**Kick-off: stocker crane for wafer carriers**

Chip plants keep closed 300 mm wafer carriers (pods) in stockers, which have one aisle between two shelf walls. Our stocker customers need a stacker crane that runs along this aisle and moves pods between shelves and ports, day and night. Plan for 60 cranes a year.

**What it handles**
- Pods to SEMI E57: up to 9 kg full and 490 x 470 mm in plan, with the top flange 335 to 344 mm above the shelf pins' feet.
- Pods stand on three pins, doors towards the aisle, on both walls. Their centres lie 750 mm from the aisle's middle and their pins' feet 750 to 2,700 mm above the track.
- Fetching a pod and storing it 6 m along the aisle takes 25 s at most.
- A hard stop must not throw a pod off.

**Where it fits**
- Clear aisle 1,000 mm wide and 3,800 mm high. Crane at most 1,900 mm long and 560 kg.
- A floor track only: two treads 50 mm wide at 670 mm centres, headed guide lips 30 mm wide at 780 mm centres, and a stop block 320 mm wide at each end.
- 400 V three-phase, 20 A, from the stocker's cable chain on the crane's left.
- Clean room of ISO class 5 at 22 °C.

**Safety and service**
- It stays on its track in an earthquake and holds its load when power fails.
- A fitter must be able to work on its top inside the aisle, with access to ISO 14122-4.

This is a mid-range machine: price matters, but downtime costs the customer more. We are an automation builder with our own machining, sheet metal, welding, electrical and assembly shops. Regional suppliers offer castings, forgings, extrusions, mouldings, printed parts, gears, circuit boards and surface treatment.

The designer's answer:

## What 9 kg at 750 mm asks

I design for 10 kg, or 100 N, on the hand. The arm can put a pod's centre 824 mm from the aisle's middle, so the pod alone loads the turntable with 100 x 0.824 = 82 N m. Carriage, arm and pod come to an estimated 105 kg. Lifting them with 2 m/s² takes 105 x 11.8 = 1,240 N.

Over 6 m, travel at 2 m/s with ramps of 0.8 m/s² takes 6/2 + 2/0.8 = 5.5 s. Lift and travel run together.

## Four choices that shape the crane

| Choice | Taken | Alternative | Why it loses |
|---|---|---|---|
| Mast | One | Two, carriage between | A second mast (61 kg) with rails (17 kg) takes the estimated 500 kg to 578 kg, over the limit |
| Reach | Turntable and two folding links | Telescopic fork | Doors face the aisle on both walls, so the fork needs a turntable too, and its slides lie open under the pod |
| Lift | Two toothed belts | Ball screw | A 32 mm screw 2.5 m long whirls near 700 rpm. With a lead of 32 mm that is 0.37 m/s, or 5.2 s for the shelf range, so on short runs the lift would set the pace |
| Mast's slit | Steady band and suction | Bellows | Folded to a tenth, it needs 220 mm under the carriage, where 55 is free. The lowest place rises to about 810 mm |

## Folding an arm before the mast

The turntable's axis stands 360 mm before the carriage plate. Links of 250 mm with an elbow radius of 95 sweep 345 there, which leaves 15; the folded wrist end sweeps 350, which leaves 10. Links 20 longer would hit the plate.

One actuator swings the lower link. Belts do the rest: 120 to 60 teeth at the elbow, 40 to 80 at the wrist. The hand therefore keeps its heading and runs straight, with no motor in the links. Folded, a 490 x 470 pod sweeps 455 mm round the axis, inside the half aisle of 500.

The wrist has the shortest bearing spacing: 100 N x 410 mm / 23 mm = 1.8 kN on its 6006 bearings from the pod alone.

## Sharing the pod's grooves with the shelf

The shelf's pins use the outer places of the SEMI E57 grooves, so the hand's three pins take places at 0.8 of that radius. The blade is 202 mm wide and rises between the shelf's pins with 8 mm on each side.

With the arm folded, the pod's top flange lies under a buffer set 345 mm above the pins' feet. The highest pod passes with 1 mm. The lowest can rise 10 mm, while its pins stand 11 mm deep in the grooves.

## Lifting behind a slit

The mast is one extrusion with a hollow core for two size 25 rails and a chamber in front and behind. Four guide blocks stand 280 mm apart in height. If all 1,030 N hung at the turntable's axis, 0.47 m away, each pair would see 1,030 x 0.47 / 0.28 = 1.7 kN.

The lift motor gives 4.77 N m x 20 x 0.9 / 0.0637 m = 1,350 N, only 9% over the estimated 1,240, so its peak torque has still to be checked. It sits in the base, and without power its spring brake must hold 1,030 x 0.0637 / 20 = 3.3 N m.

The carriage's neck, 50.8 mm wide, passes a 60 mm slit. A taut band behind the slit leaves two gaps of 11 mm. Fans draw about 150 m³/h through them, or 0.7 m/s inward, and blow it out through a HEPA filter. A small fan and filter do the same for the arm.

## Standing on a floor track alone

The base is a welded steel box with an open well. The carriage's motor cover sinks 92 mm below the frame's top there, which keeps the lowest place down. Square tubes round the well take the frame's twist.

The front axle is driven. Six side rollers run on both sides of the left guide lip and on the inner side of the right one. Four hooks reach 8 mm under the lips' heads.

Cabinets, ladder and two platforms stand round the mast. The fitter clips to an EN 795 anchor.

## Materials and processes at 60 a year

Moulds and casting patterns are hard to pay back at this volume. There are two exceptions: 3.7 t of mast section a year can carry a die, and 240 tyres a simple open mould.

| Pieces | Material | Process | What it asks of the shape |
|---|---|---|---|
| Base frame | Steel S235 | Laser-cut plate and sawn tube, welded | Axle bores and mast seat cut after welding |
| Hooks, grab handles, ladder brackets | Steel S355 | Laser, bending | Flat blanks or simple bends |
| Axles, lift shafts, wheel hubs | Steel C45 | Turned, nickel-plated | Seats stepped from the ends |
| Tyres | Cast polyurethane | Cast on the hub | Plain ring |
| Mast | Aluminium 6063-T6 | Extruded, milled | Stock on the rail seats |
| Covers, boxes, lids | Aluminium 5052-H32 | Laser, folded, coated | Bend reliefs; lipped walls folded last |
| Carriage plate, drive housing, links, hand | Aluminium 6061-T6 | Milled | Cutter radii in pockets |
| Arm pulleys and hubs | Aluminium 6061-T6 | Turned from toothed bar, or teeth milled | Teeth open at both faces |
| Joint posts, coupling pins | Stainless 304 | Turned | Round; keyseats milled in the shoulder and elbow posts |
| Carriage electronics | FR4 | Four-layer board | All parts on top |

## Bought parts

I buy gearmotors, the reach actuator, bearings, rails, belts, cable chains, slip rings, shock absorbers, sensors, switchgear, fans and filters. The cables in the lift chain run from plug to plug, so they can be changed without opening the carriage.

## Order of assembly

1. Weld, machine and coat the base; fit lift drive, axles, wheels, hooks and rollers.
2. Fit rails, blocks and sensors to the mast, raise it, and add head shaft, slider, band, neck, belts and covers.
3. Build and wire the carriage on a bench, then bolt it to the neck.
4. Build up the arm from the shoulder outward.
5. Add cabinets, chains, platforms, base covers and ladder.
6. Set the retainer over a pod.

## Check against the brief

| Target | Verdict |
|---|---|
| 9 kg pod | To be tested at full reach |
| Centres at 750 mm | Met: 824 |
| Places 750 to 2,700 mm high | Met: the hand's pins travel from 649 to 2,849 |
| 25 s over 6 m | To be tested; about 12 s of pure motion |
| Pod held in a hard stop | To be tested; the lowest pods keep only 1 mm of groove, and the highest pass the buffers by only 1 mm; how far the buffers give has to be worked out first |
| Aisle 1,000 mm | Met: 465 from the middle at the outer rollers, 455 round a turning pod |
| Height 3,800 mm | Met: 3,469 over the warning lamps with the upper shock absorbers pressed in |
| Length 1,900 mm | Met: 1,683 from tow lug to rear rollers, and at most 1,804 with the ladder moved back; the new place to stand may add at most 1,900 - 1,804 = 96 |
| 560 kg | To be tested; estimate about 500 without guard rails, the wider ladder, the longer base and the new place to stand |
| Track | Met but for the cams: wheels at 670 centres; each buffer pair spans 300 of the 320 block. The slow-down switch also needs cams on the track, which the buyer has yet to agree to |
| 20 A | Met: 4,000 VA / (1.73 x 400 V) = 5.8 A |
| ISO class 5 at 22 °C | To be tested with a particle count; the cabinets' heat is still to be calculated |
| Earthquake, loss of power | Not shown: the buyer must name the site's earthquake load, to be set against the hooks' 5 kN each, and the brake's holding torque is to be tested |
| Work on its top | **Missed**: the platforms stand at 2,026 mm and have an anchor, but no guard rail, so a fitter could fall. Before release both need guard rails to ISO 14122-3 with a gate at the ladder. From the mast's wall to the platform's edge that leaves at most 435 - 178 = 257 mm, with handles and harness bar across it, where ISO 14122-2 asks at least 500. Even the half aisle gives only 500 - 178 = 322, so before release the place to stand must be laid out anew, not beside the mast |
| ISO 14122-4 | **Missed**: the cabinets leave only 79 mm behind five rungs, and the rungs are only 291 mm long between the stiles |
| Mid-range price | Not costed |
| Day and night, little downtime | Open until the lives of belts, bearings and chain cables are worked out |

The model still lacks the new place to stand, its guard rails, their gates with locks for the lift's key, the wider ladder set further back, and the longer base.

These weak spots remain:
- The chain bracket passes 6 mm in front of the right platform, so the pendant socket up there must not free the lift. The lower socket still frees it, and the lamp brackets pass 80 mm in front of both platforms, so a fitter there could be crushed. A key switch on the side duct, 1,010 mm above the track, therefore lies in both torque-off channels of the lift's amplifier, and the lift can't run without its key. But nothing yet makes the fitter take the key with him. Before release only the same key may open the platforms' gates, and he keeps it while he is up there.
- The travel and lift gearboxes come out downward, which means raising the crane. The buyer must still say whether that downtime will do; if not, the frame needs a way out at the top.
- The ladder stays inside the rear buffers' reach, which costs the space behind its rungs. It is also too narrow. Before release it needs 400 mm between the stiles and 200 mm behind the rungs, and the new place to stand must reach 200 - 79 = 121 mm further to the rear than the platforms do, so that the step across gets no wider. That makes the crane at most 1,683 + 200 - 79 = 1,804 mm long, inside the limit, and costs 121 mm of travel in the aisle. The wider lower bracket must also find a way round the stays, which stand 356 mm apart.

design.py (build123d, millimetres) builds the pieces and their assembly, and ends with product, the parts list, where each made piece names the folder of its shop programs. Its other words: bodies: what moves as one, the first standing still; joins: how the copies of a body hold; joints: a tree, each at 0 in the pose drawn; stops: copies that meet at the end of a range; loops: pins that close a linkage; couples: gears, screws, belts and cables; rolls: how it runs on the floor; cables: drawn only; order: each copy with the way it comes from, and how far; show: about six seconds of the product at work; along: threaded on before the wire is fixed; carries: the load of its use; yearly: how many are made in a year; spec: the ratings, loads, sizes and flows of such a product; turn: leaves its place by turning; drives: what moves each axis; tools: tool points with their payload. Part 1 of 9:

FILE: design.py
"""Cleanroom stocker crane: a wheeled base, one mast, a lifting carriage, a turntable and a two-link arm.

The aisle runs along y and the shelves stand at both x sides. z = 0 is the wheel track, y = 0 the mast's front.
Sections: sizes, places, fastenings, shared features, pieces, assembly, wiring, product.
"""

from functools import cache
from itertools import pairwise
from math import asin, copysign, cos, degrees, dist, pi, radians, sin, tan
from typing import NamedTuple

from build123d import *


# ======================================================================== sizes

# Stock sheet and plate
THIN_SHEET, SKIN, BOX_SHEET, TREAD_SHEET = 1.21, 1.9, 2.28, 3.04
PLATE_5, PLATE_6, PLATE_8, PLATE_10, PLATE_13, PLATE_16, PLATE_19 = 4.76, 6.35, 7.94, 9.53, 12.7, 15.88, 19.05
SEAM = 0.5  # between sheets that meet
LIP, LIP_SCREW, LID_SKIRT = 22, 13, 20  # of boxes: the lip, its screws from the wall, the lid
SLIP, PRESS = 0.02, 0.02  # off a shaft under a keyed hub; off the seat of a bearing's outer ring
PILOT, PILOT_PLAY = 2, 0.1  # depth of the recesses that centre a flange; off a hub that sits in a routed one

# Base frame
FRAME_X, FRAME_Z = 300, 30  # outer faces and lower edge of the side plates
WELL_X, WELL_Y, RIB_Y = FRAME_X - PLATE_6, -650, -490
RIB_SHOULDER_X, RIB_SADDLE = 225, (60, 85, 30)  # the rib dips under the carriage: x, z, radius
FRONT_TOP_Z, REAR_TOP_Z = 268, 250
FRONT_SILL_Z, REAR_SILL_Z = FRONT_TOP_Z - PLATE_5, REAR_TOP_Z - PLATE_5
END_PLATE_X, CROSS_TUBE, CROSS_WALL, CROSS_CORNER = 400, 50.8, 3.2, 5
SILL_TUBE = 38.1  # along both rims of the well
CABLE_WINDOW, SIGHT_WINDOW = ((-470, -190), (80, 220), 30), ((40, 170), (90, 205), 25)  # in the side plates: y, z, corner
TOWER_X, TOWER_Y, TOWER_GAP_X = 370, (-110, 195), 215
FOOT_Z = 400  # top of the mast's foot plate
DECK_Z = FOOT_Z - PLATE_19
TOWER_Z = DECK_Z - PLATE_10
CHEEK_WINDOW, CHEEK_SLOT, CHEEK_SLOT_Z = ((2, 155), (52, 238), 12), ((-70, 115), 24, 10), (293, 348)  # y, z or height, corner
TOW_LUG_X, TOW_LUG, TOW_LUG_NOSE, TOW_EYE, TOW_EYE_AT = -225, (40, 160), (95, 35), 22, (-68, 28)  # reach and height at the top and at the nose
SLING_D, SLING_AT, REAR_SLING_D, REAR_SLING_AT = 50, (-700, 110), 100, (220, 140)
FRONT_OPENING_W, REAR_OPENING_W, REAR_OPENING_Y, LEAD_HOLE = 520, 150, (25, 225), 20  # for service and for the sensors' leads
BULKHEAD_Z, MOTOR_ARCH, BELT_WINDOW = (90, 150), 106, 140  # lower edges of both bulkheads
DOWEL, DOWEL_AT = (10, 24), (300, 45)  # size; place between deck and foot plate
DOWEL_SLOT = 14  # the foot plate takes the left dowel in a slot, and so may grow on the steel deck
STAY_PAD_W, SNIPE = 70, 8  # corners are cut back for the welds that pass them
GUARD_X, GUARD_Z, GUARD_SLOT, GUARD_SLOT_Z = 172, 96, (130, 6), (30, 138, 10)  # round the lower lift pulleys

# Travel
WHEEL_D, WHEEL_W, TYRE, WHEEL_X = 200, 50, 15, 335
WHEEL_WEB, WHEEL_RECESS = 12, (32, 77, 2.3)  # radii of the recess: inner, outer, corner
PULLER_HOLE, PULLER_CIRCLE = 7, 52
AXLE_Y, AXLE_Z = (-880, 385), WHEEL_D / 2
SHAFT_D, JOURNAL_D, END_GAP, END_WASHER = 35, 30, 0.5, 5
CENTRE_HEIGHT, MOTOR_PACKER = 110, 10  # from a shaft to the plate that carries its gearmotor or bearing blocks; the packer under a gearmotor
GEARBOX = (130, 110)  # its foot: across the shaft, along it
FRONT_Y, REAR_Y = AXLE_Y[0] - CENTRE_HEIGHT, AXLE_Y[1] + CENTRE_HEIGHT  # inner faces of the end plates
B6206, B6008, B6006 = (30, 62, 16), (40, 68, 15), (30, 55, 13)  # ISO 15: bore, outside, width
HUB_LENGTH, HOUSING_SPIGOT, HOUSING_FLANGE = WHEEL_X + WHEEL_W / 2 - FRAME_X, 76, 8
CIRCLIP, CIRCLIP_LAND = (65, 2, 2.15), 4.5  # DIN 472 for a bore of 62: groove, thickness, groove's width
POCKET, POCKET_D = B6206[2] + CIRCLIP[2] + CIRCLIP_LAND, B6206[1] + 0.015  # H7: the outer ring stands still, between a shoulder and its circlip
TRAVEL_MOTOR_X, SET_SCREW = -205, (6, 8)
DRIVE_KEY, HUB_KEY, POST_KEY, MOTOR_KEY = (10, 8, 80), (8, 7, 40), (6, 6, 16), (5, 5, 20)  # DIN 6885 A
SHOULDER_KEY = (8, 7, 25)  # two, counted as one and a half: at the reach drive's peak 140 MPa on the pulley, and 72 of shear in the post's wall under them
HUB_KEY_INSET = 28  # from the shaft's end
GUIDE_X, GUIDE_LIP, ROLLER_D, ROLLER_OUT = 390, 30, 60, 57  # the stocker's guide lip, which the rollers bear on
BRACKET_W, BRACKET_REACH, BRACKET_H, BRACKET_X = 70, 85, 75, 357
ROLLER_X = (GUIDE_X - (GUIDE_LIP + ROLLER_D) / 2, GUIDE_X + (GUIDE_LIP + ROLLER_D) / 2)
ROLLER_HOLE, ROLLER_LAND, ROLLER_STUD = 12.5, 28, 24  # the studs are set to the lip in their holes; metal round the outer ones; their length
HOOK_X, HOOK_HALF, HOOK_TOP, HOOK_TOE, HOOK_BITE = 292, 29, 58, (2, 11), 8  # the toe: from, to; so far under the lip
HOUSING_FLANGE_D, POCKET_BORE, END_WASHER_D = 120, 54, 44
AXLE_FLANGE = (THIN_SHEET, THIN_SHEET + 7)  # from, to; it lies on a shim

# Base covers and fittings
COVER_X, SKIRT_Z, COVER_BEND = 320, 28, 5
FRONT_COVER_Y, REAR_COVER_Y = (-1040, WELL_Y), (545, TOWER_Y[1] + 2)  # end face, inner edge
FRONT_HOOD_X, FRONT_HOOD_Y = 420, (-1018, -735)
REAR_HOOD_X, REAR_HOOD_Y = 408, (275, 521)
BUFFER_X, BUFFER_Z, BUFFER = 100, 95, (100, 100, 85)  # they meet the track's stop block, which is 320 wide; the slow-down zones leave them 0.5 m/s, or 60 J
DATA_LINK_Z, LENS_X, LENS_D = 203, 33, 38
SCANNER_AT, SCANNER, SCANNER_LEAD_Z, SCANNER_HOLES = (245, 112), (104, 90, 30), 135, [(-34, -53), (34, 53)]
AISLE_SENSORS, AISLE_SPLITTER_AT = [(275, 203), (230, 203)], (110, 215)  # they find the home end at creep speed
TRACK_SWITCH, TRACK_SWITCH_Z, TRACK_FLANGE, TRACK_CAMS = (84, 44, 40), 20, 62, (16, 4)  # its face looks down on the track's cams: pitch, count
HATCH_W, HATCH_Y, HATCH_RIM, HATCH_SEAM = 330, (-945, -715), 20, 1.5
SUPPLY_BOX, SUPPLY_BOX_AT = (224, 520, 128), (-405, 143)
LINE_FILTER_AT, RESISTOR_AT, RESISTOR_VENTS, END_VENTS = (-30, -45), (50, -45), (20, 56, 4), (20, 104, 8)  # air rises past the brake resistor
SHELF_X, SHELF_Y = (-442, -302), (-635, -125)

# Mast
MAST_X, MAST_Y, MAST_WALL, MAST_TOP = 178, (4, 240), 6, 3050
MAST_LENGTH = MAST_TOP - FOOT_Z
CORE_X, CORE_Y, CORE_WALL, WEB_Y = 95, (90, 205), 4.5, 110
SEAT = (30, 16)  # thick strips in the core, for the rails and the head plate's screws
RAIL_SHOULDER, SEAT_PROUD = (6.5, 3), 0.5  # width and height; the milled seats stand proud of the core
LEDGE, LEDGE_X = (23, 22), 164  # rear corner strips, and the screws in them
LEDGE_Y = MAST_Y[1] - LEDGE[1] / 2
BACK_Y = MAST_Y[1] + SKIN
SLIT, COVER_RETURN, SLIT_RETURN, COVER_END_GAP = 60, 24, 10, 2
MAST_HATCH_Z = (FOOT_Z + COVER_END_GAP, 474)  # under the rear cover
BAND_W, BAND_Y = 76, 21  # the taut band behind the slit leaves two gaps of 11, through which air is drawn in
BAND_ANCHOR, BAND_TAKE_UP = (108, 15.875, 19.05), 2  # wide, deep, high; the upper anchor's screws draw the band to 1000 N
ANCHOR_Y, ANCHOR_NOTCH = (-9, BAND_ANCHOR[1] - 9), BAND_W + 2  # from the band's seat
EXHAUST_D, EXHAUST_PITCH = 30, 200
HEAD_Z, CROWN_Z, HEAD_NOTCH_X = MAST_TOP + PLATE_16, 3248, (-45, 85)
PROXIMITY, BELT_SENSOR, LIMIT_SENSOR_Y = (12, 60), (12, 35), -5  # thread and length; face of the end-zone sensors, which are optical and have their range set
SENSOR_WINDOW, SENSOR_NUT_Y = 40, (44, 205)  # room for the spanner at the end-zone sensors and the belt sensors
EYE_BOLT, EYE_BOLT_AT = 12, (25, 135)
FOOT_GROOVE = (8, 13)  # the lower sensor's lead passes under the core
JAM_NUT, ROLLER_NUT, JACK_NUT, EARTH_NUT = (12, 18, 6), (12, 18, 10.8), (10, 16, 8.4), (5, 8, 4.7)  # thread, across flats, height
ROLLER_NUT_TOP, EARTH_NUT_TOP = 14.4, 6.2  # over their locking inserts, ISO 7040

# Lift
STROKE, OVERRUN = 2200, 5
RAIL_X, RAIL_Z, RAIL, RAIL_PITCH, RAIL_SCREWS = 70, 410, (23, 22, 2630), 60, 44
BLOCK, BLOCK_Z = (48, 84, 40), (485, 765)  # width, length, height over the rail's foot
SLIDER_X, SLIDER_BODY_X, SLIDER_Z = 168, 100, (435, 815)
SLIDER_Y = CORE_Y[0] - BLOCK[2]  # its rear face
BELT_X, LIFT_BELT, LIFT_TEETH = 135, (32, 2), 40  # AT10
LIFT_PULLEY_R = (LIFT_TEETH * 10 / pi - 1.82) / 2
BLOCK_FOOT, BLOCK_WAIST, FOOT_BOLTS, FOOT_BOLT_Z = (150, 18), 84, 120, -7  # of the bearing blocks
HEAD_HEIGHT, TAKE_UP, JACK_STUD = 60, 26, (10, 80)  # the head blocks stand on studs, whose nuts tension the belts by 9 either way
LIFT_Y, LIFT_Z = SLIDER_Y + LIFT_BELT[1] + LIFT_PULLEY_R, (180, HEAD_Z + TAKE_UP + HEAD_HEIGHT)
AT10_GROOVE = [(-2.5, -2.6), (0.5, -4), (0.5, 4), (-2.5, 2.6)]  # from the tip circle
PULLEY_FLANGE, FLANGE_CIRCLE = (136, 88), 102
PULLEY_NOSE, PULLEY_BOSS = (19.5, 12), 30  # radii; the nose bears on the inner ring
NIPPLE_AT = (50, 29)  # on a guide block: along the rail, over its foot
GREASE_PORT, GREASE_PORT_Z = 12, (1300, 1625)  # in the right and the left wall; the lift brings each nipple behind its port
GREASE_RIBS = 12.1  # of the plugs in these ports
BULKHEAD_Y = LIFT_Y - CENTRE_HEIGHT
SHOULDER_X, LIFT_RIM = 72, 40
PULLEY_X = SHOULDER_X + B6206[2]
PULLEY_LENGTH = BELT_X + LIFT_RIM / 2 - PULLEY_X
CLAMP, CLAMP_TEETH, CLAMP_GROOVE = (64, 166), 16, (40, 8, 4.5)  # it grips eight teeth of each end of the belt
BUMPER_X, BUMPER_Y, BUMPER_HOLE = 40, SLIDER_Y - PLATE_19 / 2, 44  # the hole in the deck clears the locknut
BUMPER, BUMPER_NUT, BUMPER_ROD, BUMPER_STROKE = (25, 1.5, 110), (25, 32, 8), (8, 16, 5), 25  # thread, pitch, length; the rod, its cap across and thick
LIMIT_X, LIMIT_GAP, SLOW_ZONE, FINAL_LIMIT = -160, 2, 320, 3  # these sensors see the belt clamp; from 1 m/s the carriage stops in 250, and 50 of delay
SENSOR_HOLDER, HOLDER_SCREWS, PLUG_WAY, LEAD_SLACK = (18, 66), 50, 17, 75  # each comes out to the front, and draws its plug and a loop of lead through the web
BELT_SENSOR_GAP = 1.5  # the cords lie 1 deeper

# Behind and beside the mast: heights from, to; depth
CABINET_W = 350
REAR_BOXES = {"Drive cabinet": (585, 1328, 190), "Control cabinet": (1432, 1992, 190), "Filter housing": (2694, 2976, 175), "Head box": (2982, 3205, 110)}
VENT, VENT_X = (70, 6), (-90, 0, 90)  # slots in the lids
DRIVE_VENTS, CONTROL_VENTS, FILTER_VENTS, FILTER_VENT = (250, 310, 5), (190, 220, 3), (-90, 90, 16), 82  # rows: from, to, count
REAR_DUCT, REAR_DUCT_W = (2005, 2662, 105), 300
FAN, FAN_X, FAN_HOLES, FILTER = (120, 38), 70, 105, (305, 230, 66)
FILTER_FRAME, SEAL_BEAD, FILTER_GASKET = 15, 9, (3, 2)  # the foam: free, squeezed
SWITCHGEAR = {  # width, height, depth, poles
    "Breaker": (54, 86, 76, 3), "Control breaker": (54, 86, 76, 3), "Contactor": (45, 86, 104, 3), "Terminal row": (248, 60, 66, 40), "Head terminals": (112, 60, 66, 18),
    "Power supply": (62, 124, 125, 6), "Safety relay": (112.5, 100, 120, 20), "Controller": (150, 100, 82, 24)}
SPEED_PLUG, SPEED_PLUG_AT, SPEED_LEVEL = (14, 16, 14), (-45, 15), 160  # the encoder plugs on the safety relay's front; their cables pass over the switchgear
AMPLIFIERS = {"Large amplifier": (90, 150, -25), "Small amplifier": (40, 135, 7)}  # width, depth, x of the motor plugs
AMPLIFIER_H, AMPLIFIER_Z, AMPLIFIER_X, MAINS_PLUG_X, PLUG_H = 168, 1176, ((-115, -17), (56, 112)), -7, 8  # travel, lift; turn, reach
DIN_RAIL_Z, GEAR_Y = (766, 946, 1878, 1718, 1582, 3148), BACK_Y + BOX_SHEET + PLATE_6
HARNESS_Y, HARNESS_Z, HARNESS_LENGTH, ROD_D = 250, 2680, 222, 19.05
HARNESS_FORK = (50, 40)  # the bar is welded into its plate's fork: length, and height at the tip
FALL_ANCHOR_Z, FALL_EYE = 2790, (56, 32, 10, 40)  # on the mast's left wall; its eye: outside, inside, thick, from the wall
HANDLE_Y, HANDLE_Z, HANDLE_REACH, HANDLE_BEND, HANDLE_TUBE = 220, (2497, 2900), 158, 60, (22.225, 3.2)
HOLD_FOOT, HOLD_SCREWS, NUT_STRIP_W, FOOT_VENT = 70, 48, 22, 8  # square feet of handles and harness bar: two screws in the mast's corner strip, two in a nut strip
HOLD_Y = MAST_Y[1] - HOLD_FOOT / 2
STOP_BOX, STOP_BOX_AT = (130, 215, 110), (100, 2465)  # along y, high, deep; y, z
SIDE_DUCT, SIDE_DUCT_AT = (130, 1160, 97), (100, 991)
LOW_STOP_Z, LOW_PENDANT_Z, LOW_KEY_Z = 1250, 1130, 1010  # on the side duct, in reach from the floor at both ends of the crane
SHELF_SENSOR, SHELF_SENSOR_AT = (40, 60, 77), (55, 1722)
STAY_FOOT_Y, STAY_HEAD_Z, STAY_TOE = (445, 500), (1140, 1260), 50

POWER_CABLE, TRUNK_CABLE, SIGNAL_CABLE, WIRE, LEAD = 12, 8, 6, 4, 3
GLANDS = {"Cable gland": (20, 24, 28, POWER_CABLE), "Small gland": (16, 19, 24, TRUNK_CABLE)}  # EN 62444: thread, across flats, height, bore
GLAND_PITCH, GLAND_THREAD, GLAND_PLAY, GLAND_NUT = 1.5, 9, 0.5, 5
DROP_X = 140
DROPS = {  # from the drive cabinet into the base: gland, x, y at the top and at the foot
    "lift motor": ("Cable gland", DROP_X, 350, 355), "supply": ("Cable gland", DROP_X, 385, 400), "travel motor": ("Cable gland", -DROP_X, 350, 350),
    "resistor": ("Small gland", DROP_X, 280, 280), "lift encoder": ("Small gland", DROP_X, 312, 312), "travel encoder": ("Small gland", -DROP_X, 385, 385)}
COMB, COMB_FOOT, COMB_Z = (28, 146, 10), (56, 10), 715  # the combs that carry these cables in the cabinet: wide, high, thick
FEED_Z, INLET_Y, CROSSING_Y, FILTERED_Y, FILTERED_Z = 150, -150, -560, -215, 118
FEED_ARM, FEED_ARM_AT, FEED_END, FEED_DROP = (95, 70, 45), (-70, 232), (40, 70, 30), 20  # on the left cheek: y, z; the chain's end, and the cable in it
FEED_PLUG, FEED_PLUG_GLAND = (44, 94, 95), (20, 107)  # its gland: under the middle, from the side plate
FEED_CLIP_X, FEED_CLIP_Z, FEED_CLIP_HEIGHT = (0, 130), 50, 10  # the feed crosses the well along the foot of the rib
ISOLATOR_X, ISOLATOR_Z, ISOLATOR_BRACKET = -255, 920, (122, 48, 176)  # left of the ladder, its handle to the rear; the bracket: reach, foot, height
ISOLATOR_GLANDS, INLET_GLAND, GLAND_LEVEL = (32, 82), 38, 30  # apart and under the middle; behind the middle; over their flanges
FEED_RUNS = {"in": (FEED_Z, 250, 226, (530, 650)), "out": (228, 222, 197, (550, 670))}  # to and from the isolator: z on the side plate, y behind the tower, y and the clips' z on the mast
FEED_RISER_X, FEED_CLIP_Y = -335, (20, -472)
MOTOR_PLUGS, MOTOR_PLUG_D, MOTOR_PLUG_Z = (265, 317), 26, 72
LOOM_X, LOOM_Z, LOOM_R, LOOM_HOLE = 258, 190, 10.5, 44  # the looms along both side plates
ENTRY, ENTRY_WINDOW, ENTRY_PITCH, ENTRY_WAYS = (140, 32, 10), (112, 16), 14, 8  # membrane plates that seal the mast's rear chamber
ENTRY_X, ENTRY_Z = 70, {"drive": 1031, "control": 1487, "head": 3086, "side duct": 1380}
CLIP_HEIGHT = 6  # of a cable's middle in its clip
WALL_WAY_Y, CHANNEL_X, RISER_Y, SIDE_RISER_X = 140, 105, CORE_Y[1] + CLIP_HEIGHT, -230  # between the belt's strands; between core and belt; behind the core
HEAD_WAY, HEAD_WAY_X, HEAD_WAY_Y, HEAD_WAY_Z = 16, 163, 36, 3005
FAN_LEAD_X, FAN_LEAD_Y = 20, (298, 268)
EARTH_STUD, LUG = (5, 16), (10, 0.8, 22)  # ring terminal: across, thick, long
MAST_BOND_AT, MAST_SPLITTER_Z = (-85, 1395), sum(MAST_HATCH_Z) / 2  # on the back of the core

# Ladder and platforms
LADDER_Y, LADDER_Z, STILE = 526, (256, 2440), (25.4, 38.1, 3.2)
RUNG_D, RUNG_PITCH, RUNG_Z, RUNGS = 25.4, 240, 400, 9
LADDER_BRACKET, LADDER_BRACKET_Z, KNOB_UP = (353, 88.9, 312), (530, 1380), 20
LADDER_FLAT, LADDER_BEND, WELD_VENT = 4, 6, 4
LADDER_PACKER, LADDER_PACKER_X = (14, 88), 161  # between bracket and mast, in notches of the rear cover
LADDER_BACK_Y = MAST_Y[1] + PLATE_5
LADDER_WEB = (22, 25, 252)  # inside each bracket: width along the arms and along the back, reach
RIVET_D, RIVET_HEAD, RIVET_THREAD, KNOB_STUD = 11, (15, 1.5), (-6, -16), 25  # M8 rivet nuts in the stiles take the knobs
STILE_X = LADDER_BRACKET[0] / 2 - LADDER_FLAT - RIVET_HEAD[1] - STILE[0] / 2
PLATFORM_X, PLATFORM_Y, PLATFORM_Z, CHAIN_NOTCH = (MAST_X + 8, 435), (40, 478), 2026, (225, 70)
JOIST_H, BEARER_W, STRINGER_W, STRINGER_X = 38.1, 12.7, 19.05, (241, 325)  # flat bars on edge under the tread
OUTRIGGER, OUTRIGGER_Y = (19.05, 25.4), (130, 250)
CONSOLE, CONSOLE_REACH, CONSOLE_MITRE = (101.6, 76.2, 6.35), 152, 60  # box tube: wide, high, wall
CONSOLE_Y, CONSOLE_Z = 181, PLATFORM_Z - PLATE_6 - JOIST_H  # its middle and its top
CONSOLE_PLATE, CONSOLE_SCREWS, NUT_PLATE = (114, 132), (40, 106), (64, 130)  # along the mast's wall and up it

# Cable chains
CHAIN_W, CHAIN_H, CHAIN_PITCH, CHAIN_KINK = 36, 22, 52, 36  # each hinge bends CHAIN_KINK degrees, one way only
CHAIN_BEND = 180 // CHAIN_KINK  # hinges in the bend
CHAIN_TAB, CHAIN_PROUD, TAB_SCREWS = (16, 58, 14), 4, (27, 47)  # end brackets: from, to, thick; beyond each side; holes
CHAINS = {  # x, y, z of the fixed end's pivot; links down to the bend, and up from it
    "Lift": ((224, 172, 1629), 22, 5),
    "Head": ((MAST_X + CHAIN_PROUD, 212, 1566), 0, 26),
}
TOW_Z = CHAINS["Lift"][0][2] - CHAIN_PITCH * (CHAINS["Lift"][1] - CHAINS["Lift"][2])
TROUGH_X, TROUGH_Y, TROUGH_Z = CHAINS["Lift"][0][0] + CHAIN_W + CHAIN_PROUD, (90, 120, 208), (510, 1485, 1690)
CHAIN_HOOD, CHAIN_HOOD_AT = (100, 180, 84), (166, 1785)  # over the cables between mast and chains: along y, high, deep; y, z
MAST_SOCKET, MAST_PLUG, SOCKET_WINDOW, MAST_SOCKET_Z, HEAD_GLAND_Z = (34, 80, 20), 60, (22, 60), 1810, 1725  # under that hood

# Carriage
TURN_Y = -400
CARRIAGE_X, CARRIAGE_Y, CARRIAGE_Z, CARRIAGE_PLATE = 130, -40, (334, 1062), 31.75
NECK_W, NECK_H = 50.8, 340
NECK_FORK, NECK_CHANNEL, NECK_FEET = (120.65, 19), (BAND_W + 6, 12), 102  # it straddles the band: width and height; between the feet
NECK_DEPTH = SLIDER_Y - PLATE_19 - CARRIAGE_Y - CARRIAGE_PLATE
HOUSING_R, HOUSING_H, HOUSING_WALL = 195, 76, 20
HOUSING_CHAMFER = 4
HOUSING_SKIN, HOUSING_REAR, RING_BOSS = 10, 28, (296, 43)  # the boss: diameter, underside
HOUSING_WAY, TURN_SENSOR_LEAD = ((50, 92), (46, 62)), 44
HOUSING_Z = CARRIAGE_Z[0] + HOUSING_H
FLOOR_Z = CARRIAGE_Z[0] - PLATE_8
MOTOR_COVER, MOTOR_COVER_Y = (200, 370, 150), -255
JUNCTION_BOX, JUNCTION_BOX_Z = (98, 200, 62), 1006
CROSSBAR_X, CROSSBAR_Y, TONGUE = 190, -125, (90, -172)
CAP, CAP_Y = (124, 110, 78), -112
LAMP_X, LAMP_Z, LAMP_D, LAMP_BASE, LAMP_PLATE = 340, 1180, 118, 45, (140, 150)
RETAINER, RETAINER_Y, RETAINER_POST, RETAINER_PAD = 31.75, (-460, -70), 34.925, (155, 65)
PAD_Z = CARRIAGE_Z[1] + PLATE_13 - RETAINER_POST - PLATE_10
PAD_BUFFER, PAD_STUD, PAD_NUT, PAD_BUFFERS = (50, 30), (8, 20), (8, 13, 4), 130  # one lies over the top flange at every angle of the turn
PAD_GAP = 3  # over that flange, so 345 over the pins' feet: pods of 335 to 344 pass, and can't rise the 11 out of their grooves; the studs set 338 to 347
CHAIN_BRACKET_X, CHAIN_BRACKET_H, CHAIN_BRACKET_Y = 85, 130, 34
CHAIN_SOCKET, CHAIN_SOCKET_AT, CHAIN_PLUG = (26, 70, 20), (-20, 855), 28  # on the plate's edge, behind the chain bracket: y, z; the hood's length
CAMERA_AT, PROP_LUG, PROP_LUG_Z = (40, 858), (25.4, 44, 55), 455
CARRIAGE_WINDOW = (190, 894, 949)  # wide; from, to
FLAG_W = 16  # a tongue of the cable cover spans the window, so that the upper end-zone sensor sees no gap
CARRIAGE_BACK, RIB_POCKET, CHANNEL_DEPTH = CARRIAGE_Y + CARRIAGE_PLATE, 24, 14  # pockets and cable channels in its back
RIB_POCKET_X, RIB_POCKET_Z = (38, 116), ((429, 624), (639, 814))
DOWN_CHANNEL, CHAIN_CHANNEL_AT, CHANNEL_MOUTH_H = ((48, 92), (378, 850)), (28, 822), 28  # x, z of the ways to the drive housing and to the chain
UP_CHANNEL, BOX_CHANNEL, LAMP_CHANNEL_Z = ((100, 125), (850, 1020)), ((-70, 125), (966, 1044)), (1026, 1044)
BOARD, BOARD_Z, BOARD_SPACER = (150, 48, 2), 1024, (7, 30, 10)  # the spacer: across flats, long, stud
BOARD_HOLES = [(-69, -18), (-69, 18), (69, -18), (69, 18), (4.5, -18)]  # the last is between the terminals
BOX_ENTRY_Z, BOARD_WAYS = 978, {"left lamp": 0, "right lamp": 1, "trunk": 2, "turn sensor": 3, "hand": 5, "camera": 7}
LAMP_LEAD = [(300, 1096), (196, 1036)]  # x, z along the back of the bracket
LAMP_CLIP_Z = 1008  # in the channel
STATUS_LED_AT, LIGHT_PIPE = (26, 17), (3, 28, 3.12)  # on the board; diameter, length, over its ribs

# Turn drive
RING = (160, 220, 25)  # crossed-roller ring: bore, outside, width
RING_PROUD, RING_LEAD_IN = 0.2, 1  # the outer ring stands over its seat, so that the clamp ring bears on it alone
RING_Z = HOUSING_Z + RING_PROUD - RING[2]
RING_SHOULDER = (174, 206)
CLAMP_RING, RING_PILOT = (250, PLATE_8), 3
TURNTABLE_R, TURNTABLE_Z, TURNTABLE_BORE = 150, (424, 440), 128
TURN_TEETH, TURN_CENTRES, TURN_BELT_Z, TURN_BELT = (120, 40), 210.3, 350, 20  # belt 840-5M-20
MOTOR_PLATE, MOTOR_PLATE_SCREWS, MOTOR_BOSS = (184, 76), (160, 36), (24, 60)
MOTOR_TAKE_UP, MOTOR_SLACK = 3, 9  # the slots tension the belt by 3 either way; unscrewed, the plate goes 9 inward and the belt passes over the disc
BELT_BACK, RIM_SPARE = 1.7, 2  # 5M belts
GROOVE_5M, DISC_PROUD = (3.3, 2.16), 4  # width and depth; the guide discs stand over the teeth
TURN_HUB_Z, TURN_SCREW_Z, TURNTABLE_GAP = TURN_BELT_Z + TURN_BELT + RIM_SPARE - PILOT, 360, 0.2  # the turntable ends short of the hub
IDLER_H, IDLER_CORE, IDLER_THROW, IDLER_BOSS = 28, (20, 31), 4, (30, 19.5)  # diameter and height
IDLER_D = {"Lower": 60, "Upper": 32}  # on their backs, 5M belts ask for 60 with steel cord and 32 with glass cord
IDLER_PRESS = {"Lower": 25.6, "Upper": 26.2}  # how far the roller bends an arm belt of stock length; its eccentric then takes up 1.8 of belt either way
TURN_RANGE, STOP_PIN_R, STOP_PIN = (-5, 185), 138, (12, 32)
PIN_PRESS = 0.03  # both stop pins sit in reamed holes
STOP_GROOVE, HOME_ANGLE, HOME_HOLE, HOME_GAP = (2, 7), 48, 10, 1.5  # the groove: wider than its pin, deep
FLOOR_GLANDS = {"hand": (-13, 146), "reach": (13, 146), "turn motor": (66, 300)}
ARM_FAN, ARM_FAN_HOLES, ARM_FAN_Y, ARM_FILTER = (60, 25), 50, -130, (86, 60, 10)  # they hold housing and links under the room's pressure
FLOOR_HOLE, FLOOR_SPLITTER_AT, FLOOR_CLIP_X, FLOOR_STUD_AT = 68, (112, 215), 140, (-70, 275)
MOTOR_SHAFT_D, MOTOR_SPIGOT, TURN_PLUG = 16, 56, (45, -100)
ACTUATOR_Z, ACTUATOR_D, ACTUATOR_BORE = (355, 422, 434), (125, 155, 85), 32  # z: rear, flange from, to; d: body, flange, output
ACTUATOR_LEAD = (-26, 0)

# Arm
LINK, SWING, REACH_RANGE = 250, 24, (-8, 80)  # the links stand SWING degrees past overlapped
REACH_PIN, REACH_PIN_ANGLE, REACH_GROOVE = (8, 20), 270, 4  # on the turntable, it runs in a groove so deep under the lower link
LOWER_R, LOWER_Z, LOWER_FLOOR = (155, 95), (445, 557), 12
UPPER_R, UPPER_Z, UPPER_FLOOR = (85, 85), (565, 622), 10
LINK_WALL, LINK_CHAMFER, LID_GAP = 10, 3, 1
GASKET, LINK_LAND = (1.5, 1), 1.2  # the foam: free, squeezed in its rebate; the land on which the lid stops
LOWER_DECK, UPPER_DECK = 28, 18  # the floors stand so high round the seats of the joints
LINK_RIB, LINK_SKIN, DECK_PLAY = 12, 8, 4  # ribs, and the floor between them; the recesses are so much wider than what they take
POCKET_CORNER, UPPER_POCKET, UPPER_POCKET_AT = 13, 44, (160, 51)
LOWER_TEETH, LOWER_BELT_Z, LOWER_BELT = (120, 60), 480, 25
PULLEY_WINDOWS = (42, 114, 6)  # size, circle, count
UPPER_TEETH, UPPER_BELT_Z, UPPER_BELT = (40, 80), 588, 15
POST_D, POST_SEAT, POST_BORE, POST_FLANGE = 31, 25, 14, 8
SHOULDER_SEAT, SHOULDER_NUT = 28, (28, 44, 9)
SHOULDER_FLANGE, SHOULDER_DOWEL = 86, (8, 20)  # six M6 hold 205 N m by friction; the dowel alone takes the peak of 150 at 85 MPa
# Cross holes lead the links' air past the slip rings and down the posts to the arm fan: 33 litres a minute, which enter the lids' gaps at 1.3 and 0.6 m/s
POST_VENTS = {"Shoulder post": [(10, 467)], "Elbow post": [(7, 470.5), (10, 571)]}  # diameter, z
SLIP_RING, SLIP_ROTOR = (13.9, 26), (12, 4)  # a capsule in each post, so that no lead is twisted by the arm: across, long
KM5, KM6, KM8 = (25, 38, 9), (30, 45, 9), (40, 58, 11)  # locknuts with a locking insert, pitch 1.5: thread, outside, height
ELBOW_FLANGE, WRIST_FLANGE, LEAD_GROOVE = 86, 68, (17, 6.5, 125)  # the groove in a link's floor: wide, deep, long
ELBOW_BEARING_Z, ELBOW_HUB_D = (476, 535), 89
WRIST_BEARING_Z, WRIST_HUB_D = (585, 608), 80
BOND_LUG, BOND_OFFSET = (8, 0.8, 16), 4.5  # an earth wire bridges each joint, so far from the hand's lead
BOND_AT = {"floor": (75, 90), "lower": (192, 24), "upper": (174, 22), "hand": (112, -8)}

# Hand and carrier
HAND_Z, HAND_REACH, HAND_HALF, HAND_FLARE_X = 630, 410, 140, (75, 170)
SHELF_PINS, INNER_PINS = [(-80, 115), (-80, -115), (120, 0)], 0.8  # SEMI E57 coupling, from the carrier's centre: along the hand, across it
PINS = [(INNER_PINS * x, INNER_PINS * y) for x, y in SHELF_PINS]  # the hand takes the inner places of the grooves, and leaves the outer ones to shelf and port
PIN_LAND, BLADE_ROOT_X, BLADE_NOSE = 9, 210, 7  # from a pin's axis to the blade's edge; where the blade starts; half its tip
HAND_WINDOW = [(395, 16, 12), (300, 48, 15), (205, 48, 15)]  # corners of one half
HEADING_HOLE = 7  # belt teeth and bolt circle set the hand's heading in steps of 1.5 degrees, and these holes by 0.8 either way
PIN_D, PIN_H, PIN_SPIGOT, GROOVE_APEX = 12, 13, (8, 8), 14.5
SEAT_SENSORS, SEAT_SENSOR, SEAT_NOSE = [(-90, 82), (-90, -82), (60, 0)], (20, 12, 7), 8  # from the carrier's centre
SLOT_SENSORS, SLOT_SIGHT = [(15, 40), (15, -40)], 58  # they look out of the blade's tip, along grooves of this length
FOLD_SENSOR_AT, FOLD_TARGET = (75, -65), (5, 8)  # from the wrist; with the arm folded it stands over a screw head on the upper lid
LEAD_PITCH, SLOT_LEAD, TIP_LEAD = 10, [(345, 66), (385, 40)], [(315, 57), (400, 27), (430, 0)]  # at the splitter; bends on the way to the tip
HAND_POCKET, HAND_GROOVE, SPLITTER, SPLITTER_X = 10, 4.8, (36, 24, 7), 145  # under the hand
READER_HOOD, READER_HOOD_X, TAG_READER = (60, 70, 95), 80, (30, 35)
READER_Z, HOOD_POCKET, READER_LEAD = 55, ((-24, 12), (-16, 16), 62), (63, 6)
CARRIER, CARRIER_UP, CARRIER_WALL = (482, 468, 306), 18, 4
TOP_FLANGE, TOP_FLANGE_Z, TOP_NECK = (142, 5), 342, 100  # SEMI E47.1: square and thick

# Bolt circles: diameter, count
AXLE_CIRCLE, ACTUATOR_CIRCLE, OUTPUT_CIRCLE, LAMP_CIRCLE, TURN_MOTOR_CIRCLE = (100, 6), (142, 8), (70, 8), (80, 3), (84, 4)
SHOULDER_POST_CIRCLE, ELBOW_POST_CIRCLE, ELBOW_HUB_CIRCLE, WRIST_POST_CIRCLE, WRIST_HUB_CIRCLE = (70, 6), (70, 6), (79, 8), (54, 6), (68, 6)
CLAMP_RING_CIRCLE, TURN_HUB_CIRCLE = ((RING[1] + CLAMP_RING[0]) / 2, 8), ((TURNTABLE_BORE + RING[0]) / 2, 8)

# Distances between the fixing holes of bought units
GEARMOTOR_HOLES, GUIDE_BLOCK_HOLES, INLET_HOLES, ISOLATOR_HOLES = (90, 80), (35, 35), (32, 110), (70, 140)
BUFFER_HOLES, DATA_LINK_HOLES, LINE_FILTER_HOLES, DIN_RAIL_HOLES, CAMERA_HOLES, SPLITTER_HOLES = 60, 126, 196, 270, 66, 22

# Distances between the screws of made pieces, and their places
BRACKET_SCREWS, HOOK_SCREWS, GUARD_SCREWS, FILTER_HOUSING_SCREWS, JUNCTION_BOX_SCREWS = 38, 36, 120, 200, 90
BAND_SCREWS, ANCHOR_SCREWS, STAY_SCREWS, LADDER_SCREWS, PLATFORM_SCREWS = 44, 94, 70, 68, 70
PAD_SCREWS, PROP_SCREWS, READER_SCREWS = 16, 22, 50
FOOT_SCREWS = {400: (30, 120, 225), 670: (-70, 160)}  # across the aisle: places along it
STAY_FOOT_SCREWS, HEAD_COVER_SCREWS, HEAD_BOX_SCREWS, MAST_COVER_SCREWS = (13, 37), (25, 215), (-78, -56), (14, 7)  # the last: y, count
CARRIAGE_SCREWS, LAMP_BRACKET_SCREWS, CHAIN_BRACKET_SCREWS = (-105, 105, 4), (995, 1035), (70, 115)  # the first: from, to, count
FLOOR_REAR_SCREWS = {320: [155], 268: [295]}
CABLE_COVER_SCREWS = {(-32, -123): (440, 631, 805), (-88, 120): (957, 1052)}  # x: z
NECK_DOWELS, HOUSING_DOWELS = (150, 200), (210, 40)  # apart on the slider and on the plate; apart and height

# Metric screws: pitch, clearance hole, head and key size of ISO 4762, of ISO 7380
THREADS = {4: (0.7, 4.5), 5: (0.8, 5.5), 6: (1, 6.6), 8: (1.25, 9), 10: (1.5, 11)}
CAP_HEADS = {4: (7, 3), 5: (8.5, 4), 6: (10, 5), 8: (13, 6), 10: (16, 8)}
BUTTON_HEADS = {4: (7.6, 2.5), 5: (9.5, 3)}
CLINCH = (5.4, 0.9, 7.9, 2)  # M4 nut: shank and its length, body and its height

RIGHT, LEFT, BACK, FRONT, UP, DOWN = (1, 0, 0), (-1, 0, 0), (0, 1, 0), (0, -1, 0), (0, 0, 1), (0, 0, -1)
SIDES = (1, -1)


def mid(pair):
    return (pair[0] + pair[1]) / 2


def span(pair):
    return abs(pair[1] - pair[0])


def about(size, centre=0):
    return centre - size / 2, centre + size / 2


def row(first, last, count):
    return [first + (last - first) * k / (count - 1) for k in range(count)]


def grid(xs, ys, z=0):
    return [(x, y, z) for x in xs for y in ys]


def circle(d, count, z=0, start=0, x=0, y=0):
    return [(x + d / 2 * cos(a), y + d / 2 * sin(a), z) for a in (radians(start + 360 * k / count) for k in range(count))]


def tip_radius(teeth):
    """Of a 5M pulley."""
    return (teeth * 5 / pi - 1.14) / 2


def way(k, middle=ENTRY_X):
    """The place of a cable entry's way, counted from 0."""
    return middle + (k - (ENTRY_WAYS - 1) / 2) * ENTRY_PITCH


def spot(origin, z=UP, x=RIGHT):
    """A place, by the ways in which the piece's own z and x point."""
    return Plane(origin, x_dir=x, z_dir=z).location


def across(x, y, z, side=1):
    """On one side of the crane, own z outward and own x to the rear."""
    return spot((side * x, y, z), (side, 0, 0), BACK)


def behind(z, y=BACK_Y, x=0):
    """Own z to the rear and own y up."""
    return spot((x, y, z), BACK, LEFT)


def before(x, y, z):
    """Own z to the front and own y up."""
    return spot((x, y, z), FRONT)


# ======================================================================== places of the copies

FRONT_FACE, REAR_FACE = FRONT_Y - PLATE_8, REAR_Y + PLATE_8
SHOULDER = Pos(0, TURN_Y, 0)
LOWER = SHOULDER * Rot(0, 0, 90 - SWING)
ELBOW = LOWER * Pos(LINK, 0, 0)
UPPER = ELBOW * Rot(0, 0, 2 * SWING - 180)
WRIST = UPPER * Pos(LINK, 0, 0)
HAND = WRIST * Rot(0, 0, 270 - SWING)
COUPLING = HAND * Pos(HAND_REACH, 0, HAND_Z + PLATE_19)
TURN_MOTOR = SHOULDER * Pos(0, TURN_CENTRES, 0)
WHEELS = [across(FRAME_X, y, AXLE_Z, s) for y in AXLE_Y for s in SIDES]
PULLEYS = [spot((s * PULLEY_X, LIFT_Y, z), (s, 0, 0), way) for z, way in zip(LIFT_Z, (BACK, UP)) for s in SIDES]
SHAFT_ENDS = [at * Pos(0, 0, HUB_LENGTH) for at in WHEELS] + [at * Pos(0, 0, PULLEY_LENGTH) for at in PULLEYS]
ROLLER_Y = (FRONT_FACE - ROLLER_OUT, REAR_FACE + ROLLER_OUT)
SHOULDER_NUT_Z, ELBOW_NUT_Z = LOWER_BELT_Z + LOWER_BELT + RIM_SPARE, UPPER_BELT_Z + UPPER_BELT + RIM_SPARE
SLIP_RING_Z = (SHOULDER_NUT_Z, ELBOW_NUT_Z, HAND_Z - 8)  # tops of their rotors
LIMIT_Z = [mid(SLIDER_Z) + STROKE / 2 + s * (STROKE / 2 + CLAMP[1] / 2 + past) for s in (-1, 1) for past in (FINAL_LIMIT, -SLOW_ZONE)]


def chain_pivots(name):
    """From the fixed end on: each pivot, with own x along the link that follows it."""
    start, down, up = CHAINS[name]
    at, pivots = spot(start, RIGHT, DOWN), []
    for k in range(down + CHAIN_BEND + up):
        pivots.append(at := at * Rot(0, 0, -CHAIN_KINK * (down <= k < down + CHAIN_BEND)))
        at = at * Pos(CHAIN_PITCH, 0, 0)
    return pivots


def tangent(first, second):
    """Between two wheels (x, y, r) of a belt that runs anticlockwise; r is negative for a roller on its back."""
    a, b = Vector(first[:2]), Vector(second[:2])
    normal = (b - a).normalized().rotate(Axis.Z, degrees(asin((first[2] - second[2]) / (b - a).length)) - 90)
    return a + normal * first[2], b + normal * second[2]


def idler_centre(name):
    """On the belt's back, three fifths of the way from the large pulley to the small one."""
    teeth, centres, _ = BELTS[name]
    a, b = tangent(*((x, 0, tip_radius(n) + BELT_BACK) for x, n in zip((0, centres), teeth)))
    return a + (b - a) * (0.6 if teeth[0] > teeth[1] else 0.4) + a.normalized() * (IDLER_D[name] / 2 - IDLER_PRESS[name])


BELTS = {"Turn": (TURN_TEETH, TURN_CENTRES, TURN_BELT), "Lower": (LOWER_TEETH, LINK, LOWER_BELT), "Upper": (UPPER_TEETH, LINK, UPPER_BELT)}
IDLERS = {"Lower": "Idler", "Upper": "Small idler"}
JACKS = [(at * Pos(-HEAD_HEIGHT, y, FOOT_BOLT_Z)).position for at in PULLEYS[2:] for y in about(FOOT_BOLTS)]
BOXES = {name: (CABINET_W, span(z), z[2]) for name, z in REAR_BOXES.items()} | {"Supply box": SUPPLY_BOX, "Junction box": JUNCTION_BOX}

AT = {
    # base frame
    "Side plate": [across(x, 0, 0) for x in (WELL_X, -FRAME_X)],
    "Front plate": [before(0, FRONT_Y, 0)],
    "Rear plate": [behind(0, REAR_Y)],
    "Well rib": [before(0, RIB_Y, 0)],
    "Cross tube": [across(-WELL_X, WELL_Y - CROSS_TUBE / 2, FRONT_SILL_Z - CROSS_TUBE / 2)],
    "Sill tube": [behind(FRONT_SILL_Z - SILL_TUBE / 2, WELL_Y, s * (WELL_X - SILL_TUBE / 2)) for s in SIDES],
    "Mast bulkhead": [before(0, BULKHEAD_Y, 0)],
    "Rear bulkhead": [before(0, TOWER_Y[1], 0)],
    "Tower front": [before(s * mid((TOWER_GAP_X, TOWER_X - PLATE_6)), TOWER_Y[0] + PLATE_6, FRONT_SILL_Z) for s in SIDES],
    "Tower cheek": [across(x, 0, 0) for x in (TOWER_X - PLATE_6, -TOWER_X)],
    "Deck": [Pos(0, 0, TOWER_Z)],
    "Front top plate": [Pos(0, WELL_Y, FRONT_SILL_Z)],
    "Rear top plate": [Pos(0, TOWER_Y[1], REAR_SILL_Z)],
    "Tow lug": [across(TOW_LUG_X, FRONT_FACE, FRAME_Z)],
    "Stay pad": [Pos(0, REAR_Y, REAR_SILL_Z - PLATE_13)],
    "Deck dowel": [Pos(s * DOWEL_AT[0], DOWEL_AT[1], TOWER_Z) for s in SIDES],
    "Pulley guard": [Pos(0, mid((BULKHEAD_Y, TOWER_Y[1] - PLATE_6)), GUARD_Z)],
    # travel
    "Travel gearmotor": [across(TRAVEL_MOTOR_X, AXLE_Y[0], AXLE_Z)],
    "Axle": [across(0, y, AXLE_Z) for y in AXLE_Y],
    "Axle housing": WHEELS,
    "Axle shim": WHEELS,
    "Wheel hub": WHEELS,
    "Tyre": WHEELS,
    "Shaft bearing inner": [at * Pos(0, 0, -B6206[2]) for at in WHEELS + PULLEYS],
    "Circlip": [at * Pos(0, 0, -B6206[2] - CIRCLIP[2]) for at in WHEELS + PULLEYS],
    "Drive key": [across(TRAVEL_MOTOR_X, AXLE_Y[0] + SHAFT_D / 2, AXLE_Z), across(0, LIFT_Y + SHAFT_D / 2, LIFT_Z[0])],
    "Hub key": [at * Pos(JOURNAL_D / 2, 0, -HUB_KEY_INSET) for at in SHAFT_ENDS],
    "End washer": SHAFT_ENDS,
    "Roller bracket": [spot((BRACKET_X, FRONT_FACE, FRAME_Z), x=FRONT), spot((BRACKET_X, REAR_FACE, FRAME_Z), x=BACK)],
    "Front guide bracket": [spot((-BRACKET_X, FRONT_FACE, FRAME_Z), x=FRONT)],
    "Rear guide bracket": [spot((-BRACKET_X, REAR_FACE, FRAME_Z), x=BACK)],
    "Roller stud": [Pos(x, y, FRAME_Z) for y in ROLLER_Y for x in (ROLLER_X[0], -ROLLER_X[0], -ROLLER_X[1])],
    "Anti-tip hook": [spot((s * HOOK_X, y + s * PLATE_10 / 2, 0), (0, -s, 0), (s, 0, 0)) for y in (FRONT_FACE - PLATE_10 / 2, REAR_FACE + PLATE_10 / 2) for s in SIDES],
    # base covers and fittings
    "Buffer": [before(s * BUFFER_X, FRONT_FACE, BUFFER_Z) for s in SIDES] + [behind(BUFFER_Z, REAR_FACE, s * BUFFER_X) for s in SIDES],
    "Data link": [before(0, FRONT_FACE, DATA_LINK_Z)],
    "Range finder": [before(SCANNER_AT[0], FRONT_FACE, SCANNER_AT[1])],
    "Track switch": [behind(TRACK_SWITCH_Z, FRONT_Y)],
    "Proximity sensor": [before(x, FRONT_COVER_Y[0] - 3, z) for x, z in AISLE_SENSORS] + [before(0, LIMIT_SENSOR_Y, z) for z in (FOOT_Z - PLATE_19 / 2, HEAD_Z - PLATE_16 / 2)],
    "Front hatch": [Pos(0, mid(HATCH_Y), FRONT_TOP_Z)],
    "Front cover": [behind(mid((SKIRT_Z, FRONT_TOP_Z + SKIN)), FRONT_COVER_Y[0])],
    "Rear cover": [before(0, REAR_COVER_Y[0], mid((SKIRT_Z, REAR_TOP_Z + SKIN)))],
    "Front wheel housing": [spot((s * FRONT_HOOD_X, mid(FRONT_HOOD_Y), mid((SKIRT_Z, FRONT_TOP_Z + SKIN))), (-s, 0, 0), UP) for s in SIDES],
    "Rear wheel housing": [spot((s * REAR_HOOD_X, mid(REAR_HOOD_Y), mid((SKIRT_Z, REAR_TOP_Z + SKIN))), (-s, 0, 0), UP) for s in SIDES],
    "Feed shelf": [spot((mid(SHELF_X), mid(SHELF_Y), FRONT_TOP_Z + TREAD_SHEET), DOWN, LEFT)],
    "Power inlet": [across(FRAME_X, INLET_Y, FEED_Z, -1)],
    "Feed arm": [spot((-TOWER_X, *FEED_ARM_AT), x=LEFT)],
    "Feed chain end": [spot((FEED_END[0] / 2 - TOWER_X - FEED_ARM[0], *FEED_ARM_AT), x=LEFT)],
    "Feed clip": [spot((x, RIB_Y - PLATE_6, FEED_CLIP_Z), FRONT, UP) for x in FEED_CLIP_X]
    + [spot((-FRAME_X, y, FEED_RUNS[name][0]), LEFT, DOWN) for name, ys in (("in", FEED_CLIP_Y[:1]), ("out", FEED_CLIP_Y)) for y in ys]
    + [spot((-MAST_X, y, z), LEFT, foot) for (*_, y, zs), foot in zip(FEED_RUNS.values(), (FRONT, BACK)) for z in zs],
    "Isolator bracket": [spot((-MAST_X, MAST_Y[1], ISOLATOR_Z), x=LEFT)],
    "Isolator": [behind(ISOLATOR_Z, MAST_Y[1] - ISOLATOR_BRACKET[1] + PLATE_6, ISOLATOR_X)],
    "Supply box": [spot((FRAME_X, *SUPPLY_BOX_AT), RIGHT, UP)],
    # mast and lift
    "Foot plate": [Pos(0, 0, DECK_Z)],
    "Mast": [Pos(0, 0, FOOT_Z)],
    "Head plate": [Pos(0, 0, MAST_TOP)],
    "Lift rail": [before(s * RAIL_X, CORE_Y[0], RAIL_Z + RAIL[2] / 2) for s in SIDES],
    "Guide block": [spot((s * RAIL_X, CORE_Y[0], z), FRONT, (s, 0, 0)) for z in BLOCK_Z for s in SIDES],
    "Grease plug": [across(MAST_X, CORE_Y[0] - NIPPLE_AT[1], z, s) for s, z in zip(SIDES, GREASE_PORT_Z)],
    "Lift gearmotor": [across(0, LIFT_Y, LIFT_Z[0])],
    "Lift shaft": [at * Pos(0, 0, -PULLEY_X) for at in PULLEYS[::2]],
    "Bearing block": PULLEYS[:2],
    "Head block": PULLEYS[2:],
    "Jack stud": [Pos(at.X, at.Y, MAST_TOP + 1 + JACK_STUD[1]) for at in JACKS],
    "Jack nut": [Pos(at) * Pos(0, 0, z) for z in (-TAKE_UP, -JACK_NUT[2], BLOCK_FOOT[1]) for at in JACKS],
    "Belt sensor": [before(s * BELT_X, 2 * LIFT_Y - SLIDER_Y + BELT_SENSOR_GAP, HEAD_Z - PLATE_16 / 2) for s in SIDES],
    "Pulley flange": [at * face for at in PULLEYS for face in (Pos(0, 0, PULLEY_LENGTH), spot((0, 0, PULLEY_LENGTH - LIFT_RIM), DOWN))],

    "Lift pulley": PULLEYS,
    "Lift belt": [spot((s * BELT_X - LIFT_BELT[0] / 2, LIFT_Y, LIFT_Z[0]), RIGHT, UP) for s in SIDES],
    "Slider": [before(0, SLIDER_Y, mid(SLIDER_Z))],
    "Belt clamp": [behind(mid(SLIDER_Z), SLIDER_Y, s * BELT_X) for s in SIDES],
    "Neck": [before(0, SLIDER_Y - PLATE_19, mid(SLIDER_Z))],
    "Lift bumper": [spot((s * BUMPER_X, BUMPER_Y, z), way) for z, way in ((FOOT_Z, UP), (MAST_TOP, DOWN)) for s in SIDES],
    "Bumper nut": [spot((s * BUMPER_X, BUMPER_Y, z), way) for z, way in ((DECK_Z, DOWN), (HEAD_Z, UP)) for s in SIDES],
    "Limit sensor": [before(LIMIT_X, SLIDER_Y + PLATE_13 + LIMIT_GAP, z) for z in LIMIT_Z],
    "Sensor holder": [before(LIMIT_X, WEB_Y, z) for z in LIMIT_Z],
    "Mast front cover": [spot((0, 0, mid((FOOT_Z, MAST_TOP))), (0, 0, s), (s, 0, 0)) for s in SIDES],
    "Seal band": [behind(mid((FOOT_Z, MAST_TOP - BAND_TAKE_UP)), BAND_Y)],
    "Band anchor": [spot((0, BAND_Y, z), (0, 0, s), (s, 0, 0)) for s, z in zip(SIDES, (FOOT_Z, MAST_TOP - BAND_TAKE_UP))],
    "Mast rear cover": [behind(FOOT_Z, MAST_Y[1])],
    "Mast hatch": [behind(mid(MAST_HATCH_Z), MAST_Y[1])],
    "Head cover": [spot((0, (BACK_Y - SEAM) / 2, CROWN_Z), DOWN)],
    **{name: [behind(mid(z))] for name, z in REAR_BOXES.items()},
    "Rear duct": [before(0, BACK_Y + REAR_DUCT[2], mid(REAR_DUCT))],
    "Harness bar": [behind(HARNESS_Z, HARNESS_Y, MAST_X + PLATE_10 / 2)],
    "Harness plate": [across(MAST_X, HOLD_Y, HARNESS_Z)],
    "Fall anchor": [across(MAST_X, CONSOLE_Y, FALL_ANCHOR_Z, -1)],
    "Grab handle": [spot((s * (MAST_X + PLATE_10), HANDLE_Y, mid(HANDLE_Z)), (s, 0, 0), UP) for s in SIDES],
    "Handle foot": [across(MAST_X, HOLD_Y, z, s) for s in SIDES for z in HANDLE_Z],
    "Stop box": [across(-MAST_X - STOP_BOX[2], *STOP_BOX_AT)],
    "Stop button": [behind(STOP_BOX_AT[1] - 50, STOP_BOX_AT[0] + STOP_BOX[0] / 2, -MAST_X - STOP_BOX[2] / 2), across(MAST_X + SIDE_DUCT[2], SIDE_DUCT_AT[0], LOW_STOP_Z, -1)],
    "Pendant socket": [spot((20 - MAST_X - STOP_BOX[2], STOP_BOX_AT[0] - 43, STOP_BOX_AT[1] - STOP_BOX[1] / 2), DOWN), across(MAST_X + SIDE_DUCT[2], SIDE_DUCT_AT[0], LOW_PENDANT_Z, -1)],
    "Key switch": [across(MAST_X + SIDE_DUCT[2], SIDE_DUCT_AT[0], LOW_KEY_Z, -1)],
    "Side duct": [across(-MAST_X - SIDE_DUCT[2], *SIDE_DUCT_AT)],
    "Shelf sensor": [across(MAST_X, *SHELF_SENSOR_AT, -1)],
    "Right stay": [Pos(MAST_X, STAY_FOOT_Y[0], REAR_TOP_Z)],
    "Left stay": [Pos(-MAST_X, STAY_FOOT_Y[0], REAR_TOP_Z)],
    "Chain trough": [Pos(MAST_X, TROUGH_Y[2], TROUGH_Z[0])],
    "Chain hood": [spot((MAST_X + CHAIN_HOOD[2], *CHAIN_HOOD_AT), LEFT, FRONT)],
    "Mast socket": [across(MAST_X, WALL_WAY_Y, MAST_SOCKET_Z)],
    **{f"{name} chain anchor": [spot(chain[0], RIGHT, DOWN)] for name, chain in CHAINS.items()},
    **{f"{name} chain link": chain_pivots(name)[:-1] for name in CHAINS},
    **{f"{name} chain end": chain_pivots(name)[-1:] for name in CHAINS},
    # ladder and platforms
    "Ladder packer": [behind(z, MAST_Y[1], s * LADDER_PACKER_X) for z in LADDER_BRACKET_Z for s in SIDES],
    "Ladder bracket": [behind(z, LADDER_BACK_Y) for z in LADDER_BRACKET_Z],
